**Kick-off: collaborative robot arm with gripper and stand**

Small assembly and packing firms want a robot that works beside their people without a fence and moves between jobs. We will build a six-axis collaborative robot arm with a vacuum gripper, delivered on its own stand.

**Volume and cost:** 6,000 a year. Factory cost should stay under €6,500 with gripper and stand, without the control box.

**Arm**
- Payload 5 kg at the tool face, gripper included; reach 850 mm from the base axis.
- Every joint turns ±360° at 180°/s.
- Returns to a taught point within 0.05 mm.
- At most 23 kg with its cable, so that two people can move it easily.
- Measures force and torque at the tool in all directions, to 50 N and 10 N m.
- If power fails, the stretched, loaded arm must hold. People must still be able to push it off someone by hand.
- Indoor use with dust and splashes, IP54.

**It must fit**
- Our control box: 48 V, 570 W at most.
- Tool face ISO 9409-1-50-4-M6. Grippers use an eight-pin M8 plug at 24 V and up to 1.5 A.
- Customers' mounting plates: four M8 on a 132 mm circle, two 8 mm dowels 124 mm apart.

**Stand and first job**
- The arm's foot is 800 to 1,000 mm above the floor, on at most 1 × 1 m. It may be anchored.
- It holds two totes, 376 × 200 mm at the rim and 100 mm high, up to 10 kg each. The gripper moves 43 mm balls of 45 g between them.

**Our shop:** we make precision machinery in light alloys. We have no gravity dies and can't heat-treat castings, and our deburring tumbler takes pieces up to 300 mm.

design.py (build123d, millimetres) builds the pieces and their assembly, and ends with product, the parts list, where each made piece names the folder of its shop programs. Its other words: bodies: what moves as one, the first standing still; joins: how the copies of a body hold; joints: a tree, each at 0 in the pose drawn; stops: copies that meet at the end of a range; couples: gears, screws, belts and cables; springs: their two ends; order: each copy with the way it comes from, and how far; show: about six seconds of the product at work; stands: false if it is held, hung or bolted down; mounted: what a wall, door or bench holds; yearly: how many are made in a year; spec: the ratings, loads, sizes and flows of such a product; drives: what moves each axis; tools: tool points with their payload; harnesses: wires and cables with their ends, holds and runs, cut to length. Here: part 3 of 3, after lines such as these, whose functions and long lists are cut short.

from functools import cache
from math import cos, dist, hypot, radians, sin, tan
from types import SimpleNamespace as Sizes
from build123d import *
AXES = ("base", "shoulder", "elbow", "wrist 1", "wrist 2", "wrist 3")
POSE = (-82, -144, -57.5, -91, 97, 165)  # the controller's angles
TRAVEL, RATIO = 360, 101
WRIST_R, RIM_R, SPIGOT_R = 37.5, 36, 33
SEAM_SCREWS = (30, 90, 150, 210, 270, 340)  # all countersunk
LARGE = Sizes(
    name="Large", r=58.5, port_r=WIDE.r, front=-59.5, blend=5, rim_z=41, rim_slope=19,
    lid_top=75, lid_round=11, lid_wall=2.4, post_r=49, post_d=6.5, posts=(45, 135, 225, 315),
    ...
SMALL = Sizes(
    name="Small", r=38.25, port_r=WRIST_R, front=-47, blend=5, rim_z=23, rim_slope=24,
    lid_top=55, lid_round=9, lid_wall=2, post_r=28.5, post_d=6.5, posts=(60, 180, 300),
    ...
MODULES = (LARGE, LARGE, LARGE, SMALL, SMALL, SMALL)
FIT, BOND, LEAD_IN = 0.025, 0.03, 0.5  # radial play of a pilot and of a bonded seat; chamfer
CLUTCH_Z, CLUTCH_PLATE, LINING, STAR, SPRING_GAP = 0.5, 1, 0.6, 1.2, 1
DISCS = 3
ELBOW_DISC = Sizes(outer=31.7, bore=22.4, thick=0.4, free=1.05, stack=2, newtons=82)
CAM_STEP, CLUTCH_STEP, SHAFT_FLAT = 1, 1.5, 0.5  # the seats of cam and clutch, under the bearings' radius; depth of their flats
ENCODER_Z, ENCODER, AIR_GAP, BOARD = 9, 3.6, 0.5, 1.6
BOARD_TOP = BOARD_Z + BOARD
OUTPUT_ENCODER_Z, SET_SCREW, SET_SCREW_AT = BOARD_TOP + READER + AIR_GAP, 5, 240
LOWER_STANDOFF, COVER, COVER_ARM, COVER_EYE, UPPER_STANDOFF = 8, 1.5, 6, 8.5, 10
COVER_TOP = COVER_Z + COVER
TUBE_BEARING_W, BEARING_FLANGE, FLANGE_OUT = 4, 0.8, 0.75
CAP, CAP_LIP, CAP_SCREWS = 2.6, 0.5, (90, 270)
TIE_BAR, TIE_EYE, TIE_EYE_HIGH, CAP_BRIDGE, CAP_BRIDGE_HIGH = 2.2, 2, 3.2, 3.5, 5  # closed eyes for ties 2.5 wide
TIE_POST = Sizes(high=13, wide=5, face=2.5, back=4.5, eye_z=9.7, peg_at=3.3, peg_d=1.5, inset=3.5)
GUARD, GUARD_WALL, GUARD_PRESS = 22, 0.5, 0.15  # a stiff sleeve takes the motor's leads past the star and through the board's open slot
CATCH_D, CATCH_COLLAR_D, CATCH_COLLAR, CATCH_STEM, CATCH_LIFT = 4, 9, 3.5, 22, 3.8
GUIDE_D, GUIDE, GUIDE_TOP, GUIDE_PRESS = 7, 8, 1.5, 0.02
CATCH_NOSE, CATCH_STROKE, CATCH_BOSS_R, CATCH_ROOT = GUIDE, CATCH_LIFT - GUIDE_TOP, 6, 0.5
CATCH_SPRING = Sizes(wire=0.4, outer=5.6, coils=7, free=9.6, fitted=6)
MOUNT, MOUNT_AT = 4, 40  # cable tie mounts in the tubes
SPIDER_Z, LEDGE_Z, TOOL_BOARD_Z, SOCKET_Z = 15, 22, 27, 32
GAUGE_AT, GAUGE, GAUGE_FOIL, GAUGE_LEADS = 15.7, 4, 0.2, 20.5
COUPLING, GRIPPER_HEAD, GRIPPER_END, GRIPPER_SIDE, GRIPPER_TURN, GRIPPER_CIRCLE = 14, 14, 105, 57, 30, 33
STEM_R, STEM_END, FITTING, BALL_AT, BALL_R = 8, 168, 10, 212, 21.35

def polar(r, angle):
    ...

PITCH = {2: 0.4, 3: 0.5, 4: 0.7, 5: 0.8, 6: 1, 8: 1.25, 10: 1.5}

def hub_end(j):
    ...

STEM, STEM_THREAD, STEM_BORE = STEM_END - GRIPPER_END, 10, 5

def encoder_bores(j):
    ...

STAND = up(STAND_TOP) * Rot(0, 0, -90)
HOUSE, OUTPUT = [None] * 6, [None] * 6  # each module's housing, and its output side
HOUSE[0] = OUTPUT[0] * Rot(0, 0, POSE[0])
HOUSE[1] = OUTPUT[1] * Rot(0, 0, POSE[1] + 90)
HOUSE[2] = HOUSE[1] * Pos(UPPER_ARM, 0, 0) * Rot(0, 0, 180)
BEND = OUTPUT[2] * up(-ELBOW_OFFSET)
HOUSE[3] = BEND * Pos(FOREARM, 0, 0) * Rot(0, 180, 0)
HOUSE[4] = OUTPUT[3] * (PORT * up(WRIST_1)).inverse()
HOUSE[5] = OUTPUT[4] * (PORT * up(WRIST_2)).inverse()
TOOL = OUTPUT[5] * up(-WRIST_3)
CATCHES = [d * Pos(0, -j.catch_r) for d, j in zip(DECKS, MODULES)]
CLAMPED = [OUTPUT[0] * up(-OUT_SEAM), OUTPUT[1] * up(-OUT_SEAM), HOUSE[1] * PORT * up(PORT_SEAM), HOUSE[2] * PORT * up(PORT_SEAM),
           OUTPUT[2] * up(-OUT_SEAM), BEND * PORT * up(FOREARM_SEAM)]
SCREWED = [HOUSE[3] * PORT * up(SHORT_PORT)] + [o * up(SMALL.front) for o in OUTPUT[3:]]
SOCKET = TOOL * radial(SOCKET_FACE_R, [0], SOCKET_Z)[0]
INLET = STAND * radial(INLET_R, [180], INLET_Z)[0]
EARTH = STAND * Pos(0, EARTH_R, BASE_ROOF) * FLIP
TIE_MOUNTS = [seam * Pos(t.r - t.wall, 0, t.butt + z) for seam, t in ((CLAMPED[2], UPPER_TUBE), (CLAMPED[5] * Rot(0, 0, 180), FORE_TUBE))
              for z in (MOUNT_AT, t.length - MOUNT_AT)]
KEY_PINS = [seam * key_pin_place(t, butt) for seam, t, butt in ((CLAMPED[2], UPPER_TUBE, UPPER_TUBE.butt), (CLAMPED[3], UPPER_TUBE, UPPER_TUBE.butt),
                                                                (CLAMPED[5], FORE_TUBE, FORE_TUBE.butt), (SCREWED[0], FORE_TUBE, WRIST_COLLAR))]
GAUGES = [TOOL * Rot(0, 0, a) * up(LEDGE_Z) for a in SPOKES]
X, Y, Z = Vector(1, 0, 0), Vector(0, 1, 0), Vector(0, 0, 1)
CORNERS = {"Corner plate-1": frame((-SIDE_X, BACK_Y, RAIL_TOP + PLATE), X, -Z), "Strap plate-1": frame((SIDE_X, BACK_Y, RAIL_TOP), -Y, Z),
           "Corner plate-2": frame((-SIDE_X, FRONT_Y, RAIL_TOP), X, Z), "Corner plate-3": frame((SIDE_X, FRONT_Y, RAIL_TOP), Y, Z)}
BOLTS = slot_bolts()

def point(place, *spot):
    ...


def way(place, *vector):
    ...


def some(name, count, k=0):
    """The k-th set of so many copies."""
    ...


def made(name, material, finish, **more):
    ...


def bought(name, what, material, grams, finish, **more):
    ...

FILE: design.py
def thread(male, d, z0, z1, x=0, y=0, pitch=None):
    return {"male": male, "d": d, "pitch": pitch or PITCH[d], "from": [x, y, z0], "to": [x, y, z1]}


def put(copies, direction=None, travel=40):
    return {"put": [copies] if isinstance(copies, str) else copies, **({"from": list(direction), "travel": travel} if direction else {})}


GREY, LID_BLUE, RAIL_BLUE, PLATE_BLUE, BRIGHT = "#727376 paint", "#9cc6e2 plastic", "#17465c anodised aluminium", "#134a8a paint", "aluminium"
BLACK = "#1b1b1d anodised aluminium"
AL, PROFILE, STEEL, RACE, NBR = "aluminium 6061-T6", "aluminium 6063-T6", "alloy steel 42CrMo4", "bearing steel 100Cr6", "rubber NBR"
LINKS = ("stand", "shoulder link", "upper arm", "forearm", "wrist 1 link", "wrist 2 link", "flange")
HOUSE_LINK, OUTPUT_LINK, CLAMPED_LINK = (1, 2, 2, 3, 4, 5), (0, 1, 3, 4, 5, 6), (0, 1, 2, 2, 3, 3)
# At the joint: the motor's torque x 101 x 0.8, and no more than the gear bears for long (140 and 14 N m) or the controller allows at the peak
# Both windings give 0.136 N m an ampere, and 35 V at the top speed of 3030 rpm, which leaves 13 V of the rail for their resistance and inductance
LARGE.motor, LARGE.gear, LARGE.rated, LARGE.peak = "76 x 26, 48 V, 1.5 N m rated at 11 A, 2.3 N m peak", 25, 121, 150
SMALL.motor, SMALL.gear, SMALL.rated, SMALL.peak = "50 x 16, 48 V, 0.3 N m rated at 2.2 A, 0.5 N m peak", 14, 14, 28
SOLENOID_UNIT = "tubular pull solenoid 13 x 22 for boards, with brass residual disc, 12 V 15 ohm, 0.7 N at 3.8 mm in a pulse, holds 2.3 N at 0.5 W"


def disc_spec(s):
    return f"disc spring {s.outer} x {s.bore} x {s.thick}, {s.free} high, {s.newtons} N at {s.stack / DISCS:.2f}"


def module_pieces(j):
    n, k = j.name, j is SMALL
    motor, gear = f"frameless servo motor {j.motor}", f"hollow hat-type strain wave gear, size {j.gear}, 200 and 202 teeth"
    # The crossed roller bearing and the slim output seal come from the gear's maker, in sizes of its own
    roller, d = f"crossed roller bearing {2 * j.flex_r + 2:g} x {2 * j.gear_r:g}", f"{2 * (j.shaft_r - CLUTCH_STEP):g}"
    low, disc = j.spline_z + j.spline_w, disc_spec(j.disc)
    lining = f"organic friction facing {2 * j.star_root} x {2 * j.lining_bore:g} x {LINING}, dry friction 0.3 to 0.45"
    set_threads = {side: [{"male": False, "d": 2, "pitch": PITCH[2], "from": [j.encoder_r, 0, ENCODER / 2], "to": [bore - FIT, 0, ENCODER / 2]}] for side, bore in encoder_bores(j).items()}
    tube_bearing = f"flanged ball bearing {j.tube_bearing} ZZ, {2 * j.tube_r:g} x {2 * j.tube_bearing_r:g} x {TUBE_BEARING_W}"
    return {
        **made(f"{n} lid", "PC-ABS", LID_BLUE), **made(f"{n} gasket", "foam", "black rubber"), **made(f"{n} motor shaft", STEEL, "steel"),
        **made(f"{n} bearing plate", AL, BRIGHT), **made(f"{n} output flange", AL, BRIGHT), **made(f"{n} cable tube", "stainless steel 304", "steel"),
        **made(f"{n} brake star", "stainless spring steel 301", "steel"), **made(f"{n} cover plate", "galvanised steel DX51D", "zinc steel"),
        **made(f"{n} drive board", "FR4", "green plastic"), **made(f"{n} clutch plate", "stainless steel 430", "steel"), **made(f"{n} tube cap", "acetal (POM)", "black plastic"),
        **bought(f"{n} stator", motor, "electrical steel M270-35A", (550, 145)[k], "copper"), **bought(f"{n} rotor", motor, "steel", (180, 44)[k], "nickel"),
        f"{n} bearing inner ring": {"bought": f"BEARING {j.bearing}"}, f"{n} bearing outer ring": {"bought": f"BEARING {j.bearing}"},
        **bought(f"{n} tube bearing inner ring", tube_bearing, RACE, (1.6, 0.8)[k], "steel"), **bought(f"{n} tube bearing outer ring", tube_bearing, RACE, (3, 1.4)[k], "steel"),
        **bought(f"{n} preload spring", f"wave washer for ball bearing {j.bearing}, 2.5 high, {(60, 35)[k]} N at {SPRING_GAP}", "spring steel", (0.8, 0.5)[k], "blackened steel", flexible=True),
        **bought(f"{n} shaft seal", f"radial shaft seal {2 * j.shaft_r:g} x {2 * j.shaft_seal[0]:g} x {j.shaft_seal[1]}", NBR, (2, 1)[k], "black rubber"),
        **bought(f"{n} nose seal", f"radial shaft seal {d} x {2 * j.nose_seal[0]} x {j.nose_seal[1]}", NBR, (1.8, 0.8)[k], "black rubber"),
        **bought(f"{n} output seal", f"radial shaft seal {2 * j.out_r} x {2 * j.seal_r} x {j.seal_w}", NBR, (11, 3)[k], "black rubber"),
        **bought(f"{n} wave generator", gear, RACE, (195, 32)[k], "steel"), **bought(f"{n} flexspline", gear, STEEL, (113, 38)[k], "steel"),
        **bought(f"{n} circular spline", gear, STEEL, (220, 47)[k], "steel"),
        **bought(f"{n} crossed roller outer ring", roller, RACE, (390, 110)[k], "steel"),
        **bought(f"{n} crossed roller inner ring", roller, RACE, (380, 112)[k], "steel", threads=[thread(False, j.screw, low, low + 9, *polar(j.out_circle, a)) for a in j.out_screws]),
        f"{n} gear screw": {"bought": f"ISO4762 M{j.screw}x{j.gear_screw}"}, f"{n} output screw": {"bought": f"ISO4762 M{j.screw}x{j.out_screw}"},
        **bought(f"{n} clutch spring", disc, "spring steel", (1.55, 0.66)[k], "zinc steel", flexible=True),
        **bought(f"{n} clutch lining", lining, "phenolic laminate", (0.33, 0.17)[k], "brown plastic"),
        **bought(f"{n} lead guard", f"flanged insulating sleeve {j.lead_d - 2 * GUARD_WALL:g} x {j.lead_d} x {GUARD}", "PA6", (0.25, 0.17)[k], "white plastic"),
        **bought(f"{n} wire bush", f"flanged plastic bush {2 * (j.tube_bore - j.bush.wall):g} x {2 * j.tube_bore:g} x {j.bush.length}", "PA6", (0.5, 0.1)[k], "black plastic"),
        **bought(f"{n} circlip", f"circlip DIN 471 {d}", "spring steel", (1.9, 0.8)[k], "blackened steel", flexible=True),
        **bought(f"{n} motor encoder ring", f"magnetic encoder ring {2 * j.encoder_r} mm, incremental", "stainless steel 430", (18, 8)[k], "dark grey plastic", threads=set_threads["motor"]),
        **bought(f"{n} output encoder ring", f"magnetic encoder ring {2 * j.encoder_r} mm, absolute", "stainless steel 430", (21, 9)[k], "dark grey plastic", threads=set_threads["output"])}


pieces = {
    **made("Base", AL, BRIGHT), **made("Large housing", "aluminium A380", GREY), **made("Elbow counterpart", "aluminium A356", GREY),
    **made("Small housing", "aluminium A380", GREY), **made("Long housing", "aluminium A380", GREY),
    **module_pieces(LARGE), **module_pieces(SMALL),
    **made("Wear ring", "acetal (POM)", "black plastic"), **made("Brake catch", "free-cutting steel 11SMnPb30", "steel"), **made("Catch spring", "stainless steel 304", "steel"),
    **made("Upper arm end", AL, BRIGHT), **made("Upper arm tube", PROFILE, BRIGHT),
    **made("Forearm end", AL, BRIGHT), **made("Forearm tube", PROFILE, BRIGHT), **made("Forearm spigot", AL, BRIGHT),
    **made("Wide clamp", "aluminium 7075-T6", BRIGHT), **made("Wide tapped clamp", "aluminium 7075-T6", BRIGHT),
    **made("Narrow clamp", "aluminium 7075-T6", BRIGHT), **made("Narrow tapped clamp", "aluminium 7075-T6", BRIGHT),
    **made("Wide clamp seal", "foam", "black rubber"), **made("Narrow clamp seal", "foam", "black rubber"),
    **made("Wide flat ring", NBR, "black rubber"), **made("Narrow flat ring", NBR, "black rubber"), **made("Wrist flat ring", NBR, "black rubber"),
    **made("Slide ring", "PTFE", "white plastic"),
    **made("Tool housing", AL, BRIGHT), **made("Sensor spider", "aluminium 7075-T6", BRIGHT), **made("Tool plate", AL, BRIGHT), **made("Tool board", "FR4", "green plastic"),
    **made("Coupling", AL, BLACK), **made("Cup stem", AL, BLACK),
    **made("Post", PROFILE, RAIL_BLUE), **made("Leg", PROFILE, RAIL_BLUE), **made("Back rail", PROFILE, RAIL_BLUE),
    **made("Front rail", PROFILE, RAIL_BLUE), **made("Side rail", PROFILE, RAIL_BLUE),
    **made("Top plate", AL, PLATE_BLUE), **made("Floor plate", AL, PLATE_BLUE), **made("Tie plate", AL, PLATE_BLUE), **made("Strap plate", AL, PLATE_BLUE),
    **made("Corner plate", AL, PLATE_BLUE), **made("Hanger plate", AL, PLATE_BLUE), **made("Pendant bracket", "aluminium 5052-H32", PLATE_BLUE),
    **bought("Brake solenoid", SOLENOID_UNIT, "steel", 18, "zinc steel"), **bought("Residual disc", SOLENOID_UNIT, "brass", 0.03, "brass"),
    **bought("Encoder reader", "magnetic ring encoder chip, SPI, 3.3 V", "plastic", 0.02, "black plastic"),
    **bought("Lower standoff", "hexagon spacer M3 x 8, male and female", "brass", 1.4, "nickel", threads=[thread(True, 3, 0, -6), thread(False, 3, LOWER_STANDOFF, 2)]),
    **bought("Upper standoff", "hexagon spacer M3 x 10, male and female", "brass", 1.8, "nickel", threads=[thread(True, 3, 0, -6), thread(False, 3, UPPER_STANDOFF, 2)]),
    **bought("Lid screw", "pan head screw ISO 14583 M3 x 8, T10", "stainless steel 304", 0.7, "steel", threads=[thread(True, 3, 0, -8)]),
    **bought("Seam screw", "countersunk screw ISO 14581 M3 x 8, T10, precoated", "steel", 0.5, "steel", threads=[thread(True, 3, -1.25, -8)]),
    **bought("Cable gland", "cable gland M16 x 1.5 with bend relief", "PA6", 5, "black plastic", threads=[thread(True, 16, 0, -10, pitch=1.5)]),
    **bought("Tie mount", "adhesive cable tie mount 10 x 14", "PA6", 0.5, "white plastic"),
    **bought("Tool seal", "radial shaft seal 63 x 67 x 3", NBR, 2, "black rubber"),
    **bought("Strain gauge", "strain gauge foil, two full bridges of 1000 ohm, with leads", "plastic", 0.1, "copper"),
    **bought("Tie post", "cable tie standoff 13 mm with closed eye, peg and M2 brass insert", "PA6", 0.7, "white plastic", threads=[thread(False, 2, 0, 5.5)]),

    **bought("Elbow clutch spring", disc_spec(ELBOW_DISC), "spring steel", 1.24, "blackened steel", flexible=True),
    **bought("Catch bush", f"hardened drill bush DIN 179 A {CATCH_D} x {GUIDE}", "case-hardening steel 16MnCr5", 1.6, "steel"),
    **bought("Tool socket", "M8 panel socket, 8 pins, with leads", "brass", 5, "nickel", threads=[thread(True, 8, 0, -7, pitch=0.5), thread(True, 8, 2, 7, pitch=1)]),
    **bought("Tool plug", "M8 angled plug, 8 pins", "PA6", 5, "black plastic", threads=[thread(False, 8, 2.5, 7, pitch=1)]),
    **bought("Vacuum gripper", "electric vacuum gripper with pump, 24 V 12 W", "PA6", 520, "black plastic", threads=[thread(False, 10, -GRIPPER_END, STEM_THREAD + 2 - GRIPPER_END, pitch=1)]),
    **bought("Cup fitting", "suction cup fitting M6", "brass", 28, "brass", threads=[thread(True, 6, 0, 8)]),
    **bought("Suction cup", "bellows suction cup 26 mm", "silicone", 3, "#1768d0 plastic"),
    **bought("Golf ball", "golf ball", "plastic", 45, "white plastic", prop=True), **bought("Bin", "stacking tote 376 x 200 x 100", "PP", 480, "#ee2a24 plastic", prop=True),
    **bought("Gusset", "profile gusset 90 x 90 x 90", "aluminium A380", 300, PLATE_BLUE),
    **bought("Slot nut", "slot nut M8", "steel", 14, "zinc steel", threads=[thread(False, 8, 0, -5.8)]),
    **bought("Foot", "machine foot 50 mm, M8", "steel", 90, "black plastic", threads=[thread(True, 8, 0, 18)]),
    "Stand screw": {"bought": "ISO7380 M8x16", "finish": "blackened steel"},
    "Base bolt": {"bought": "ISO4762 M8x25"}, "Post screw": {"bought": "ISO4762 M8x25"}, "Base dowel": {"bought": "ISO2338 8x20"},
    "Earth screw": {"bought": "ISO4762 M4x6"}, "Clamp screw": {"bought": "ISO4762 M5x16"}, "Hub screw": {"bought": "ISO4762 M4x12"},
    "Hub dowel": {"bought": "ISO2338 4x12"}, "Encoder set screw": {"bought": "ISO4026 M2x5"}, "Tube cap screw": {"bought": "ISO4762 M2x5"}, "Key pin": {"bought": "ISO2338 3x6"},
    "Spider screw": {"bought": "ISO4762 M3x10"}, "Tool board screw": {"bought": "ISO4762 M3x6"}, "Coupling dowel": {"bought": "ISO2338 6x12"},
    "Tie post screw": {"bought": "ISO4762 M2x6"}, "Coupling screw": {"bought": "ISO4762 M6x12"}, "Gripper screw": {"bought": "ISO4762 M4x20", "finish": "blackened steel"}}

bodies = {link: [] for link in LINKS}
joins, joints, couples, drives, springs, stops, order, closing = [], [], [], [], [], [], [], []
HOUSINGS = ("Large housing-1", "Large housing-2", "Large housing-3", "Small housing-1", "Long housing-1", "Small housing-2")
TUBE_ENDS = ("Upper arm end-1", "Upper arm end-2", "Forearm end-1", "Forearm spigot-1")


def own(k, name):
    """A piece of module k."""
    return f"{MODULES[k].name} {name}-{k % 3 + 1}"


def group(name, *steps):
    order.append({"group": name, "steps": list(steps)})
    return "@" + name


def module(k):
    """Bodies, joins, joints and assembly of one joint module."""
    j, axis, case = MODULES[k], AXES[k], HOUSINGS[k]

    def one(name):
        return own(k, name)

    def several(name, count):
        return some(f"{j.name} {name}", count, k % 3)

    first = sum(len(m.posts) for m in MODULES[:k])
    lower, upper, lid_screws = ([f"{name}-{first + i + 1}" for i in range(len(j.posts))] for name in ("Lower standoff", "Upper standoff", "Lid screw"))
    inner, outer, plates, readers = several("bearing inner ring", 2), several("bearing outer ring", 2), several("clutch plate", 2), some("Encoder reader", 3, k)
    circlips, set_screws, cap_screws = several("circlip", 2), some("Encoder set screw", 2, k), some("Tube cap screw", 2, k)
    tube_rings, disc, post = [one("tube bearing inner ring"), one("tube bearing outer ring")], f"Residual disc-{k + 1}", f"Tie post-{k + 1}"
    linings, guide, post_screw = several("clutch lining", 2), f"Catch bush-{k + 1}", f"Tie post screw-{k + 1}"
    discs = some("Elbow clutch spring", DISCS) if axis == "elbow" else several("clutch spring", DISCS)
    gear_screws, out_screws = several("gear screw", len(j.gear_screws)), several("output screw", len(j.out_screws))
    catch, spring, solenoid, wear = f"Brake catch-{k + 1}", f"Catch spring-{k + 1}", f"Brake solenoid-{k + 1}", some("Wear ring", j is LARGE, k)
    shaft, board, link = one("motor shaft"), one("drive board"), LINKS[HOUSE_LINK[k]]
    rotor, brake, clutch = f"{axis} rotor", f"{axis} brake", f"{axis} clutch"

    bodies[link] += [case, spring, solenoid, disc, guide, post, post_screw, *wear, *outer, tube_rings[1], *gear_screws, *readers, *lower, *upper, *cap_screws, *lid_screws, *map(one, (
        "lid", "gasket", "stator", "lead guard", "preload spring", "bearing plate", "shaft seal", "flexspline", "crossed roller outer ring", "output seal", "drive board", "cover plate", "tube cap"))]
    bodies[LINKS[OUTPUT_LINK[k]]] += [*out_screws, set_screws[1], tube_rings[0], *map(one, (
        "circular spline", "crossed roller inner ring", "output flange", "nose seal", "cable tube", "wire bush", "output encoder ring"))]
    bodies[rotor] = [shaft, *inner, *plates, *linings, *discs, *circlips, set_screws[0], *map(one, ("rotor", "wave generator", "motor encoder ring"))]
    bodies[brake], bodies[clutch] = [catch], [one("brake star")]
    joins.extend([[one("stator"), case, "glue"], [one("rotor"), shaft, "glue"], [inner[0], shaft, "press"], [inner[1], shaft, "press"], [outer[1], case, "glue"],
                  [one("wave generator"), shaft, "press"], [tube_rings[0], one("cable tube"), "press"], *[[circlip, shaft, "snap"] for circlip in circlips],
                  [one("shaft seal"), one("bearing plate"), "press"], [one("output seal"), case, "press"], [one("cable tube"), one("output flange"), "press"],
                  [one("nose seal"), one("output flange"), "press"], [one("wire bush"), one("cable tube"), "press"], *[[part, board, "solder"] for part in (solenoid, *readers)],
                  [guide, case, "press"], [one("lead guard"), case, "press"], *[[lining, plate, "glue"] for lining, plate in zip(linings, plates)]])

    back, front, centre = way(HOUSE[k], 0, 0, 1), way(HOUSE[k], 0, 0, -1), point(HOUSE[k], 0, 0, 0)
    sense = 1 if j is LARGE else -1
    # There are no hard stops: the controller keeps the links off each other and off the stand
    joints.insert(k, {"name": axis, "type": "hinge", "on": LINKS[k], "moves": LINKS[k + 1], "at": centre, "axis": way(HOUSE[k], 0, 0, sense),
                      "range": [-TRAVEL - POSE[k], TRAVEL - POSE[k]]})
    joints.append({"name": rotor, "type": "hinge", "on": link, "moves": rotor, "at": centre, "axis": way(HOUSE[k], 0, 0, sense)})
    joints.append({"name": clutch, "type": "hinge", "on": rotor, "moves": clutch, "at": centre, "axis": back, "holds_by": [linings[1], one("brake star")]})
    joints.append({"name": brake, "type": "slide", "on": link, "moves": brake, "at": point(CATCHES[k], 0, 0, 0), "axis": back, "range": [-CATCH_STROKE, 0]})
    stops.extend([{"joint": brake, "at": 0, "between": [catch, solenoid]}, {"joint": brake, "at": -CATCH_STROKE, "between": [catch, guide]}])
    springs.append({"copy": spring, "from": [brake, point(CATCHES[k], 0, 0, CATCH_LIFT + CATCH_COLLAR)],
                    "to": [link, point(CATCHES[k], 0, 0, CATCH_LIFT + CATCH_COLLAR + CATCH_SPRING.fitted)]})
    housing_turns = HOUSE_LINK[k] == k + 1
    couples.append({"follows": rotor, "drive": axis, "ratio": -RATIO if housing_turns else RATIO, "unit": True,
                    "between": [one("wave generator"), one("flexspline" if housing_turns else "circular spline")]})
    drives.insert(k, {"joint": axis, "by": [one("stator"), one("rotor")], "rated": j.rated, "peak": j.peak, "speed": 180, "brake": True})

    spindle = group(rotor, put(shaft), put(one("rotor"), back, 60), put([inner[1], outer[1]], back), put([inner[0], outer[0]], front, 50))
    shield = group(f"{axis} bearing plate", put(one("bearing plate")), put(one("shaft seal"), back), put(one("preload spring"), back))
    output = group(f"{axis} output", put(one("output flange")), put(one("nose seal"), back), put(one("cable tube"), back), put(one("wire bush"), front))
    driver = group(f"{axis} board", put(board), put(readers[0], front), put(readers[1:], back), put([solenoid, disc], back), put(post, back), put(post_screw, front))
    lined = [group(f"{plate} with lining", put(plate), put(lining, side)) for plate, lining, side in zip(plates, linings, (back, front))]
    key = way(HOUSE[k], *polar(1, SET_SCREW_AT))
    closing.extend([put(one("gasket"), back, 60), put(one("lid"), back, 60), put(lid_screws, back)])
    # The circular spline meshes while the flexspline is still round; the wave generator goes in after it, turning slowly
    return group(f"{axis} joint", put(case), put(guide, back), put(one("lead guard"), front, 110), put(one("stator"), front, 100), put(spindle, front, 120),
                 put(shield, front, 70), put(one("flexspline"), front, 60), put([one("crossed roller outer ring"), one("crossed roller inner ring")], front, 60),
                 put(one("circular spline"), front), put(one("wave generator"), front), put(circlips[0], front),
                 put(gear_screws, front, 60), put(one("output seal"), front), *[put(w, front) for w in wear],
                 put(output, front, 130), put(out_screws, front), put(lined[0], back), put(one("brake star"), back), put(lined[1], back),
                 *[put(d, back) for d in discs], put(circlips[1], back), put(one("motor encoder ring"), back), put(set_screws[0], key, 12),
                 put(catch, back), put(spring, back), put(driver, back), put(lower, back), put(one("output encoder ring"), back), put(set_screws[1], key, 12),
                 put(one("cover plate"), back), put(tube_rings, back), put(upper, back), put(one("tube cap"), back), put(cap_screws, back))


def clamped(k, part, side):
    """Steps that mate a part at clamped seam k, from the side of the hollows (1) or of the teeth (-1)."""
    size, n, place = ("Wide", "Narrow")[k // 5], k % 5 + 1, CLAMPED[k]
    seal, bored, tapped, band = (f"{size} {name}-{n}" for name in ("clamp seal", "clamp", "tapped clamp", "flat ring"))
    bodies[LINKS[CLAMPED_LINK[k]]] += [seal, bored, tapped, band, *some("Clamp screw", 2, k)]
    return [*([put(seal, way(place, 0, 0, 1))] if side > 0 else []), put(part, way(place, 0, 0, side)), put(tapped, way(place, 0, -1, 0), 70), put(bored, way(place, 0, 1, 0), 70),
            put(some("Clamp screw", 2, k), way(place, 0, 1, 0)), {"put": [band], "in_place": "opened"}]


def screwed(k, part):
    """Slides a rim with its slide ring over the spigot of screwed seam k."""
    slide, band, screws = f"Slide ring-{k + 1}", f"Wrist flat ring-{k + 1}", some("Seam screw", len(SEAM_SCREWS), k)
    bodies[LINKS[k + 3]] += [slide, band, *screws]
    ready = group(f"{part[1:]} with slide ring", put(part), put(slide, way(SCREWED[k], 0, 0, 1)))
    order.extend([put(ready, way(SCREWED[k], 0, 0, -1)), *[put(screw, way(SCREWED[k], *polar(1, a)), 15) for screw, a in zip(screws, SEAM_SCREWS)],
                  {"put": [band], "in_place": "opened"}])


def stuck(n):
    """A tie mount goes in from the nearer end of its tube and is pressed onto the wall."""
    return {"put": [f"Tie mount-{n + 1}"], "path": [way(TIE_MOUNTS[n], -10, 0, 0), way(TIE_MOUNTS[n], 0, 0, 2 * MOUNT_AT * (-1, 1)[n % 2])]}


def with_nuts(rail_name):
    mine = [b for b in BOLTS if b.rail == rail_name]
    return group(f"{rail_name} with nuts", put(rail_name), put([f"Slot nut-{b.number}" for b in mine], way(mine[0].place, 1, 0, 0), 900))


def bolted(held, rail_name=""):
    mine = [b for b in BOLTS if b.held == held and b.rail.startswith(rail_name)]
    return put([f"Stand screw-{b.number}" for b in mine], way(mine[0].place, 0, 0, 1), 25)


rails = {name: with_nuts(name) for name in sorted({b.rail for b in BOLTS})}
column = group("column", put("Floor plate-1"), put(rails["Post-1"], Z), put(rails["Post-2"], Z), put(some("Post screw", 4), -Z),
               put("Tie plate-1", -Y), bolted("Tie plate-1"), put("Tie plate-2", Y), bolted("Tie plate-2"), put("Top plate-1", Z), put(some("Post screw", 4, 1), Z))
table = group("frame", put(rails["Back rail-1"]), *[put(rails[name], -Y) for name in some("Side rail", 4)], put(rails["Front rail-1"], -Y),
              *[step for name in CORNERS for step in (put(name, Z), bolted(name))],
              *[step for name in some("Hanger plate", 2) for step in (put(name, -Z), bolted(name))],
              *[step for name in some("Gusset", 2) for step in (put(name, Y), bolted(name, "Back"))],
              *[step for name in some("Gusset", 2, 1) for step in (put(name, -Y), bolted(name, "Front"))],
              put(rails["Leg-1"], -X), bolted("Gusset-3", "Leg"), put(rails["Leg-2"], X), bolted("Gusset-4", "Leg"), put(some("Foot", 2), -Z),
              put("Pendant bracket-1", -Y), bolted("Pendant bracket-1"))
modules = [module(k) for k in range(6)]
foot = group("base", put("Base-1"), put("Cable gland-1", way(INLET, 0, 0, 1)), put("Earth screw-1", -Z, 100))
ends = [group(f"{end} with pin", put(end), put(f"Key pin-{n + 1}", way(KEY_PINS[n], 0, 0, 1), 10)) for n, end in enumerate(TUBE_ENDS)]
upper_arm = group("upper arm tube", put("Upper arm tube-1"), stuck(0), stuck(1), put(ends[0], way(CLAMPED[2], 0, 0, -1)), put(ends[1], way(CLAMPED[3], 0, 0, -1)))
forearm = group("forearm tube", put("Forearm tube-1"), stuck(2), stuck(3), put(ends[2], way(BEND, -1, 0, 0)), put(ends[3], way(BEND, 1, 0, 0)))
elbow = group("elbow with seal", put(modules[2]), put("Wide clamp seal-4", way(CLAMPED[3], 0, 0, 1)))
# The forearm is clamped to the counterpart on the bench, so that its feed hangs out in line with the elbow's hollow shaft
bend = group("counterpart with forearm", put("Elbow counterpart-1"), *clamped(5, forearm, 1), put("Wide clamp seal-5", way(CLAMPED[4], 0, 0, 1)))
INWARD, OUTWARD = way(TOOL, 0, 0, 1), way(TOOL, 0, 0, -1)
face = group("tool plate with dowels", put("Tool plate-1"), put(some("Hub dowel", 3), INWARD))
tool_board = group("tool board with post", put("Tool board-1"), put("Tie post-7", INWARD), put("Tie post screw-7", OUTWARD))
sensor = group("sensing flange", put("Tool housing-1"), put("Sensor spider-1", OUTWARD), put(some("Spider screw", 6), INWARD), put(some("Strain gauge", 3), INWARD),
               put("Tool seal-1", OUTWARD), put(face, OUTWARD), put(some("Hub screw", 3), INWARD, 50), put(tool_board, INWARD),
               put(some("Tool board screw", 3), INWARD), put("Tool socket-1", way(SOCKET, 0, 0, 1)))
order += [put(column), put(table, -Y, 120), bolted("Gusset-1", "Post"), bolted("Gusset-2", "Post"), put(some("Bin", 2), Z, 260), put("Golf ball-2", Z, 260),
          put(some("Base dowel", 2), Z), put(foot, Z), put(some("Base bolt", 4), Z, 120)]
for k, (part, side) in enumerate([(modules[0], 1), (modules[1], 1), (upper_arm, 1), (elbow, -1), (bend, -1)]):
    order += clamped(k, part, side)
for k, part in enumerate([*modules[3:], sensor]):
    screwed(k, part)
HAND = ["Coupling dowel-1", "Coupling-1", some("Coupling screw", 4), "Vacuum gripper-1", some("Gripper screw", 4), "Cup stem-1", "Cup fitting-1", "Suction cup-1", "Golf ball-1"]
order += [*closing, *[put(part, OUTWARD, 110) for part in HAND], put("Tool plug-1", way(SOCKET, 0, 0, 1))]

bodies["stand"].insert(0, "Floor plate-1")
bodies["upper arm"] += ["Upper arm tube-1", *some("Upper arm end", 2), *some("Key pin", 2), *some("Tie mount", 2)]
bodies["forearm"] += ["Elbow counterpart-1", "Forearm end-1", "Forearm tube-1", "Forearm spigot-1", *some("Key pin", 2, 1), *some("Tie mount", 2, 1)]
bodies["flange"] += ["Tool housing-1", "Sensor spider-1", "Tool plate-1", "Tool seal-1", "Tool board-1", "Tie post-7", "Tie post screw-7", "Tool socket-1", "Tool plug-1",
                     *some("Strain gauge", 3), *some("Hub dowel", 3), *some("Hub screw", 3), *some("Spider screw", 6), *some("Tool board screw", 3),
                     *[copy for part in HAND for copy in put(part)["put"]]]
joins += [["Upper arm end-1", "Upper arm tube-1", "glue"], ["Upper arm end-2", "Upper arm tube-1", "glue"], ["Forearm end-1", "Forearm tube-1", "glue"],
          ["Forearm spigot-1", "Forearm tube-1", "glue"], ["Tool seal-1", "Tool housing-1", "press"], ["Coupling dowel-1", "Coupling-1", "press"],
          ["Suction cup-1", "Cup fitting-1", "press"], ["Golf ball-2", "Bin-1", "rests"], *[[dowel, "Tool plate-1", "press"] for dowel in some("Hub dowel", 3)],
          *[[pin, end, "press"] for pin, end in zip(some("Key pin", 4), TUBE_ENDS)],
          *[[gauge, "Sensor spider-1", "glue"] for gauge in some("Strain gauge", 3)], *[[dowel, "Top plate-1", "press"] for dowel in some("Base dowel", 2)],
          *[[mount, tube, "glue"] for k, tube in enumerate(("Upper arm tube-1", "Forearm tube-1")) for mount in some("Tie mount", 2, k)],
          *[[tote, bar, "rests"] for tote in some("Bin", 2) for bar in some("Side rail", 2, 1)]]

# Supply: one 48 V rail from the control box, 4 A on average, passes from board to board beside an RS-485 pair, which the tool board ends with 120 ohm.
# The controller plans each move within 570 W, or 12 A: one large joint has its rated torque at top speed, and several at once share that power.
# Each wire has a fuse that it bears: AWG16 and XT30 the box's 12 A, the wrist's AWG20 and VH 6.3 A at the elbow's J6, the tool's AWG26 and PH 1.6 A at J4 of wrist 3.
# The stop button first slows the arm under power; then its two channels open the box's contactors, behind which the box's braking resistor stays on the rail
# Each drive board makes 12 V for its gate drivers and the solenoid K1, which Q1 pulls in and then holds by pulses. That converter stops by itself under 39 V,
# and the motors generate 35 V at most, so a coasting arm can't keep its bridges alive or its catches up. Under power either processor drops the catch:
# U1 by Q1, and U11 by switching the 12 V off. At each start every joint is driven against its catch, which proves both ways.
# A converter of its own gives 3.3 V (0.15 A) to processors, bus and readers. The two output readers face each other, so the ring's run-out cancels.
# The bridge feeds the motor at J5 (large: 11 A, 14 A peak; small: 2.2 A, 2.6 A peak); J1 and J2 face the port, J3, J4 and J6 the hollow shaft.
# The tool board gives the gripper 12 or 24 V and 1.5 A at J2. It cuts off at 1.6 A, with a 2 A fuse behind that; J2 and its AWG24 leads bear 3 A.
# A linear regulator makes a quiet 3 V for the gauges at J3 to J5, and their converter takes its reference from that same rail. There is no fan.
POWER, BUS = (("GND", "black"), ("+48V", "red")), (("BUS_A", "white"), ("BUS_B", "black"))
SOCKETS = {"port": {"power": "J1", "bus": "J2"}, "shaft": {"power": "J3", "bus": "J4"}, "wrist": {"power": "J6", "bus": "J4"}, "tool": {"bus": "J4"}}
FEEDS = [("AWG16", 10), ("AWG16", 10), ("AWG16", 10), ("AWG20", 4.3), ("AWG20", 3.2), ("AWG20", 2), ("AWG26", 0.9)]  # into each board: size, amps
BUNDLE_R = {"AWG16": 2.1, "AWG20": 1.6, "AWG26": 1.3}
TOOL_LINES = [("AI2", "white"), ("AI3", "brown"), ("DI1", "green"), ("DI0", "yellow"), ("+24V", "grey"), ("DO1", "pink"), ("DO0", "blue"), ("GND", "red")]
TOOL_AMPS = {"+24V": 1.5, "GND": 1.5, "DO0": 0.7, "DO1": 0.7}
GAUGE_LINES = [("+3V0", "red"), ("TOP{}_P", "green"), ("TOP{}_N", "white"), ("SIDE{}_N", "yellow"), ("SIDE{}_P", "blue"), ("GND", "black")]
LARGE.loop, SMALL.loop = 69, 49  # height of the wires' loops under the lid


def plugs_of(k, side, end):
    """The plugs on one side of board k; those too wide for a wrist's shaft go on after threading."""
    return {f"{end} {pair}": {"board": own(k, "drive board"), "ref": ref, "after": own(k, "gasket"), "fitted_in_place": MODULES[k] is SMALL and side != "port"}
            for pair, ref in SOCKETS[side].items()}


def pins_of(side, end):
    """Bus and power, which share one plug toward the tool."""
    return [f"{end} {pin}" for pin in ("bus.1", "bus.2", *(("bus.3", "bus.4") if side == "tool" else ("power.1", "power.2")))]


def tie_at(j, side, feed):
    """A feed is tied to the board's post over the port, and to the cap's bridge over the hollow shaft, so that no twist reaches a crimp."""
    r = BUNDLE_R[FEEDS[feed][0]]
    if side == "port":
        return j.notch[0] - TIE_POST.inset + TIE_POST.face + r, 0, j.deck + BOARD_TOP + TIE_POST.eye_z
    return j.tube_bore - CAP_LIP - r, 0, j.deck + COVER_TOP + CAP + TIE_EYE_HIGH / 2


def tie(k, side, end, feed):
    return {f"{end} tie": {"tie": f"Tie post-{k + 1}" if side == "port" else own(k, "tube cap"), "at": point(HOUSE[k], *tie_at(MODULES[k], side, feed)),
                           "along": way(HOUSE[k], 0, 0, 1), "after": own(k, "gasket")}}


def way_out(k, side):
    """Points from a tie out through the hollow shaft or the port."""
    j = MODULES[k]
    return [point(HOUSE[k], *spot) for spot in ([(j.r - 2, 0, j.deck - 4)] if side == "port" else [(0, 0, 0), (0, 0, hub_end(j))])]


def twisted(*via):
    return {"via": list(via), "cover": "twisted"}


def tails(k, side, end, feed):
    """Each pair arches from the tie over to its plug."""
    j, runs = MODULES[k], []
    for pair, ref in SOCKETS[side].items():
        (x, y), start = j.plugs[ref], tie_at(j, side, feed)[0]
        via = [f"{end} tie", j.tails[ref], *[point(HOUSE[k], start + t * (x - start), t * y, j.loop - 1) for t in (0.25, 0.75)], f"{end} {pair}"]
        runs.append(twisted(*via) if pair == "bus" else via)
    return runs


def link_wires(feed, near, far, fused=False):
    size, amps = FEEDS[feed]
    kinds = [(net, f"AWG26 PTFE flex {colour}", 0.05) for net, colour in BUS] + [(net, f"{size} PTFE flex {colour}", amps) for net, colour in POWER]
    return [["FUSED>" * (fused and net == "+48V") + net, start, end, *kind] for (net, *kind), start, end in zip(kinds, near, far)]


def link_harness(k, near, far, mounts=()):
    """From board k to the next. Through a joint its four fine-stranded wires lie loose, and straight at the joint's zero; in an arm's tube they are twisted and tied."""
    first, *last = LENGTHS[AXES[k + 1]]
    holds = {f"tie {n + 1}": {"tie": f"Tie mount-{n + 1}", "at": point(TIE_MOUNTS[n], -MOUNT - 2.4, 0, 0), "along": way(TIE_MOUNTS[n], 0, 0, 1)} for n in mounts}
    out, into = ["near tie", first, *way_out(k, near)], [*way_out(k + 1, far)[::-1], "far tie"]
    if mounts:
        tied = [min(holds), round(dist(*(hold["at"] for hold in holds.values()))), max(holds), *last, *into]
        runs = [twisted(*out, *tied)] if near == "port" else [[*out, min(holds)], twisted(*tied)]
    else:
        runs = [out + into]
    # A tube's feed is tied in on the bench, 40 mm from each open end, before the spigots are bonded
    return {"name": f"{AXES[k + 1]} feed".capitalize(), "after": f"Tie mount-{mounts[-1] + 1}" if mounts else HOUSINGS[k + 1],
            "ends": {**plugs_of(k, near, "near"), **plugs_of(k + 1, far, "far")}, "holds": {**tie(k, near, "near", k + 1), **holds, **tie(k + 1, far, "far", k + 1)},
            "runs": [*runs, *tails(k, near, "near", k + 1), *tails(k + 1, far, "far", k + 1)],
            "wires": link_wires(k + 1, pins_of(near, "near"), pins_of(far, "far"), near == "wrist")}


def motor_harness(k):
    """The leads go up their guard as the stator goes in, which clocks it, and get their plug on the bare housing, once and for good."""
    j = MODULES[k]
    (x, y), (size, amps) = j.plugs["J5"], ("AWG16 PTFE flex", 11) if j is LARGE else ("AWG24 silicone", 2.2)
    spots = [(0, j.lead_r, j.deck + BOARD_TOP), (0, j.lead_r, j.loop - 9), (x / 2, (y + j.lead_r) / 2, j.loop - 1)]
    return {"name": f"{AXES[k]} motor".capitalize(), "after": own(k, "stator"),
            "ends": {"motor": {"on": own(k, "stator"), "by": "lead", "at": point(HOUSE[k], 0, j.lead_r, j.stack[1] + j.winding), "out": way(HOUSE[k], 0, 0, 1)},
                     "bridge": {"board": own(k, "drive board"), "ref": "J5", "after": own(k, "tube cap"), "fitted_in_place": True}},
            "runs": [["motor", LENGTHS["motor"][j is SMALL], *[point(HOUSE[k], *spot) for spot in spots], "bridge"]],
            "wires": [[net, f"motor.{pin}", f"bridge.{pin}", f"{size} {colour}", amps] for pin, (net, colour) in enumerate(zip("UVW", ("yellow", "green", "blue")), 1)]}


# Free lengths: the feed into each board, the motor leads of the large and the small module, and the rest
LENGTHS = {"base": 250, "shoulder": (210,), "elbow": (126, 126), "wrist 1": (318, 101), "wrist 2": (179,), "wrist 3": (150,), "tool": (110, 17),
           "motor": (65, 65), "outside": 330, "jacket": 39, "earth": 95, "gauges": (31, 31, 31), "socket": 27, "gripper": 85}
LARGE.tails, SMALL.tails = {"J1": 37, "J2": 50, "J3": 50, "J4": 60, "J6": 50}, {"J1": 25, "J2": 33, "J3": 33, "J4": 45}
GRIPPER_INLET = TOOL * Rot(0, 0, -35) * Pos(WRIST_R, 0, -COUPLING - GRIPPER_HEAD / 2)
harnesses = [
    # The cable and its earth lug go into the base while it is open from below; the wires are then fed up through the base joint as it is set on
    {"name": "Base cable", "after": "Cable gland-1",
     "ends": {"box": {"by": "open", "at": point(INLET, 250, 0, 110), "out": [0, 0, 1]}, "strip": {"by": "strip", "at": point(INLET, 0, 0, -36), "along": way(INLET, 0, 0, 1)},
              "earth": {"on": "Earth screw-1", "by": "ring M4", "at": point(EARTH, 0, 0, 0), "out": way(STAND, 0, -1, 0), "row": [0, 0, -1], "after": "Earth screw-1"},
              **plugs_of(0, "shaft", "near")},
     "holds": {"gland": {"by": "Cable gland-1", "at": point(INLET, 0, 0, 3), "along": way(INLET, 0, 0, -1)}, **tie(0, "shaft", "near", 0)},
     "runs": [["box", LENGTHS["outside"], point(INLET, 28, 0, 84), "gland", LENGTHS["jacket"], "strip"], ["strip", LENGTHS["earth"], point(STAND, -10, 10, 45), "earth"],
              ["strip", LENGTHS["base"], point(STAND, -5, 0, 45), *way_out(0, "shaft")[::-1], "near tie"], *tails(0, "shaft", "near", 0)],
     "cables": [{"kind": "3x1.5 + 2x0.25 screened cable, black", "d": 10, "from": "box", "to": "strip", "cores": [
         ["BUS_A", "1", "1", "white 0.25 mm2", 0.05], ["BUS_B", "2", "2", "black 0.25 mm2", 0.05], ["GND", "3", "3", "black 1.5 mm2", FEEDS[0][1]],
         ["+48V", "4", "4", "red 1.5 mm2", FEEDS[0][1]], ["PE", "5", "5", "green-yellow 1.5 mm2", 0]]}],
     "wires": [*link_wires(0, pins_of("shaft", "near"), [f"strip.{pin}" for pin in range(1, 5)]), ["PE", "strip.5", "earth.1", "AWG16 PTFE flex green-yellow"]]},
    *[link_harness(k, *ways) for k, ways in enumerate([
        ("port", "shaft"), ("port", "port", (0, 1)), ("wrist", "port", (2, 3)), ("shaft", "port"), ("shaft", "port")])],
    {"name": "Tool feed", "after": "Tool socket-1",
     "ends": {**plugs_of(5, "tool", "near"), "tool": {"board": "Tool board-1", "ref": "J1"}},
     "holds": {**tie(5, "tool", "near", 6), "post": {"tie": "Tie post-7", "at": point(TOOL, 0, 0, TOOL_BOARD_Z + BOARD + TIE_POST.eye_z), "along": INWARD}},
     "runs": [["near tie", LENGTHS["tool"][0], *way_out(5, "tool"), "post", LENGTHS["tool"][1], "tool"], *tails(5, "tool", "near", 6)],
     "wires": link_wires(6, pins_of("tool", "near"), [f"tool.{pin}" for pin in range(1, 5)], True)},
    *map(motor_harness, range(6)),
    *[{"name": f"Gauge {k + 1}", "after": "Tool board-1",
       "ends": {"gauge": {"on": f"Strain gauge-{k + 1}", "by": "lead", "at": point(place, GAUGE_LEADS, 0, GAUGE_FOIL), "out": INWARD, "row": way(place, 0, 1, 0)},
                "plug": {"board": "Tool board-1", "ref": f"J{k + 3}"}},
       "runs": [["gauge", LENGTHS["gauges"][k], point(place, GAUGE_LEADS, 0, 14), "plug"]],
       "wires": [[net.format(k), f"gauge.{pin}", f"plug.{pin}", f"AWG30 PTFE {colour}", 0.01] for pin, (net, colour) in enumerate(GAUGE_LINES, 1)]}
      for k, place in enumerate(GAUGES)],
    {"name": "Tool socket", "after": "Tool socket-1",
     "ends": {"socket": {"on": "Tool socket-1", "by": "lead", "at": point(SOCKET, 0, 0, -7), "out": way(SOCKET, 0, 0, -1)},
              "plug": {"board": "Tool board-1", "ref": "J2", "fitted_in_place": True}},
     "runs": [["socket", LENGTHS["socket"], point(TOOL, 14, 0, 41), "plug"]],
     "wires": [[net, f"socket.{pin}", f"plug.{pin}", *((f"AWG24 PTFE {colour}", TOOL_AMPS[net]) if net in TOOL_AMPS else (f"AWG28 PTFE {colour}", 0.1))]
               for pin, (net, colour) in enumerate(TOOL_LINES, 1)]},
    {"name": "Gripper cable",
     "ends": {"plug": {"on": "Tool socket-1", "drawn": "Tool plug-1", "by": "M8 8", "at": point(SOCKET, 20, 0, 14), "out": way(SOCKET, 1, 0, 0)},
              "gripper": {"on": "Vacuum gripper-1", "by": "mould", "at": point(GRIPPER_INLET, 0, 0, 0), "out": way(GRIPPER_INLET, 1, 0, 0)}},
     "runs": [["plug", LENGTHS["gripper"], point(TOOL, 60, -20, -26), "gripper"]],
     "cables": [{"kind": "8x0.08 sensor cable, black", "d": 3.6, "from": "plug", "to": "gripper", "amps": 0.5}]}]

OVER_REAR, IN_REAR = (-50, -146, -148, 24, 90, -15), (-50, -172.5, -133, 35.5, 90, -15)
OVER_FRONT, IN_FRONT = (-84.5, -141, -122.5, -7, 90, -195), (-84.5, -162.5, -111.5, 4.5, 90, -195)
CYCLE = [(OVER_REAR, 1.4), (IN_REAR, 0.6), (OVER_REAR, 0.6), (OVER_FRONT, 1.4), (IN_FRONT, 0.6), (OVER_FRONT, 0.6), ((*POSE[:5], -195), 1)]

product = {
    "name": "Six-axis collaborative robot arm", "yearly": 6000, "pieces": pieces, "bodies": bodies, "joins": joins, "joints": joints, "stops": stops,
    "couples": couples, "springs": springs, "drives": drives, "order": order, "harnesses": harnesses,
    "tools": [{"on": "Tool plate-1", "at": point(TOOL, 0, 0, 0), "payload_kg": 5}],
    "stands": False, "mounted": ["Floor plate-1"],
    "show": [{"move": {axis: angle - drawn for axis, angle, drawn in zip(AXES, angles, POSE)}, "seconds": seconds} for angles, seconds in CYCLE],
    # The arm weighs 20.6 kg; 0.8 kg for the gripper and 32 kg for the stand are estimates
    "spec": {"grams": 20600 + 800 + 32000, "volts": 48, "watts": 200, "ip": 54, "mates": [["Tool plate-1", "PCD 50"], ["Base-1", "PCD 132"]],
             "loads": [{"on": "Tool plate-1", "newtons": 50, "way": [0, 0, -1]}],
             "flows": [{"of": "air", "bar": 0.8, "in": point(TOOL, 0, 0, -STEM_END - FITTING), "out": point(TOOL, 0, 0, -GRIPPER_END), "bore": 3}]}}
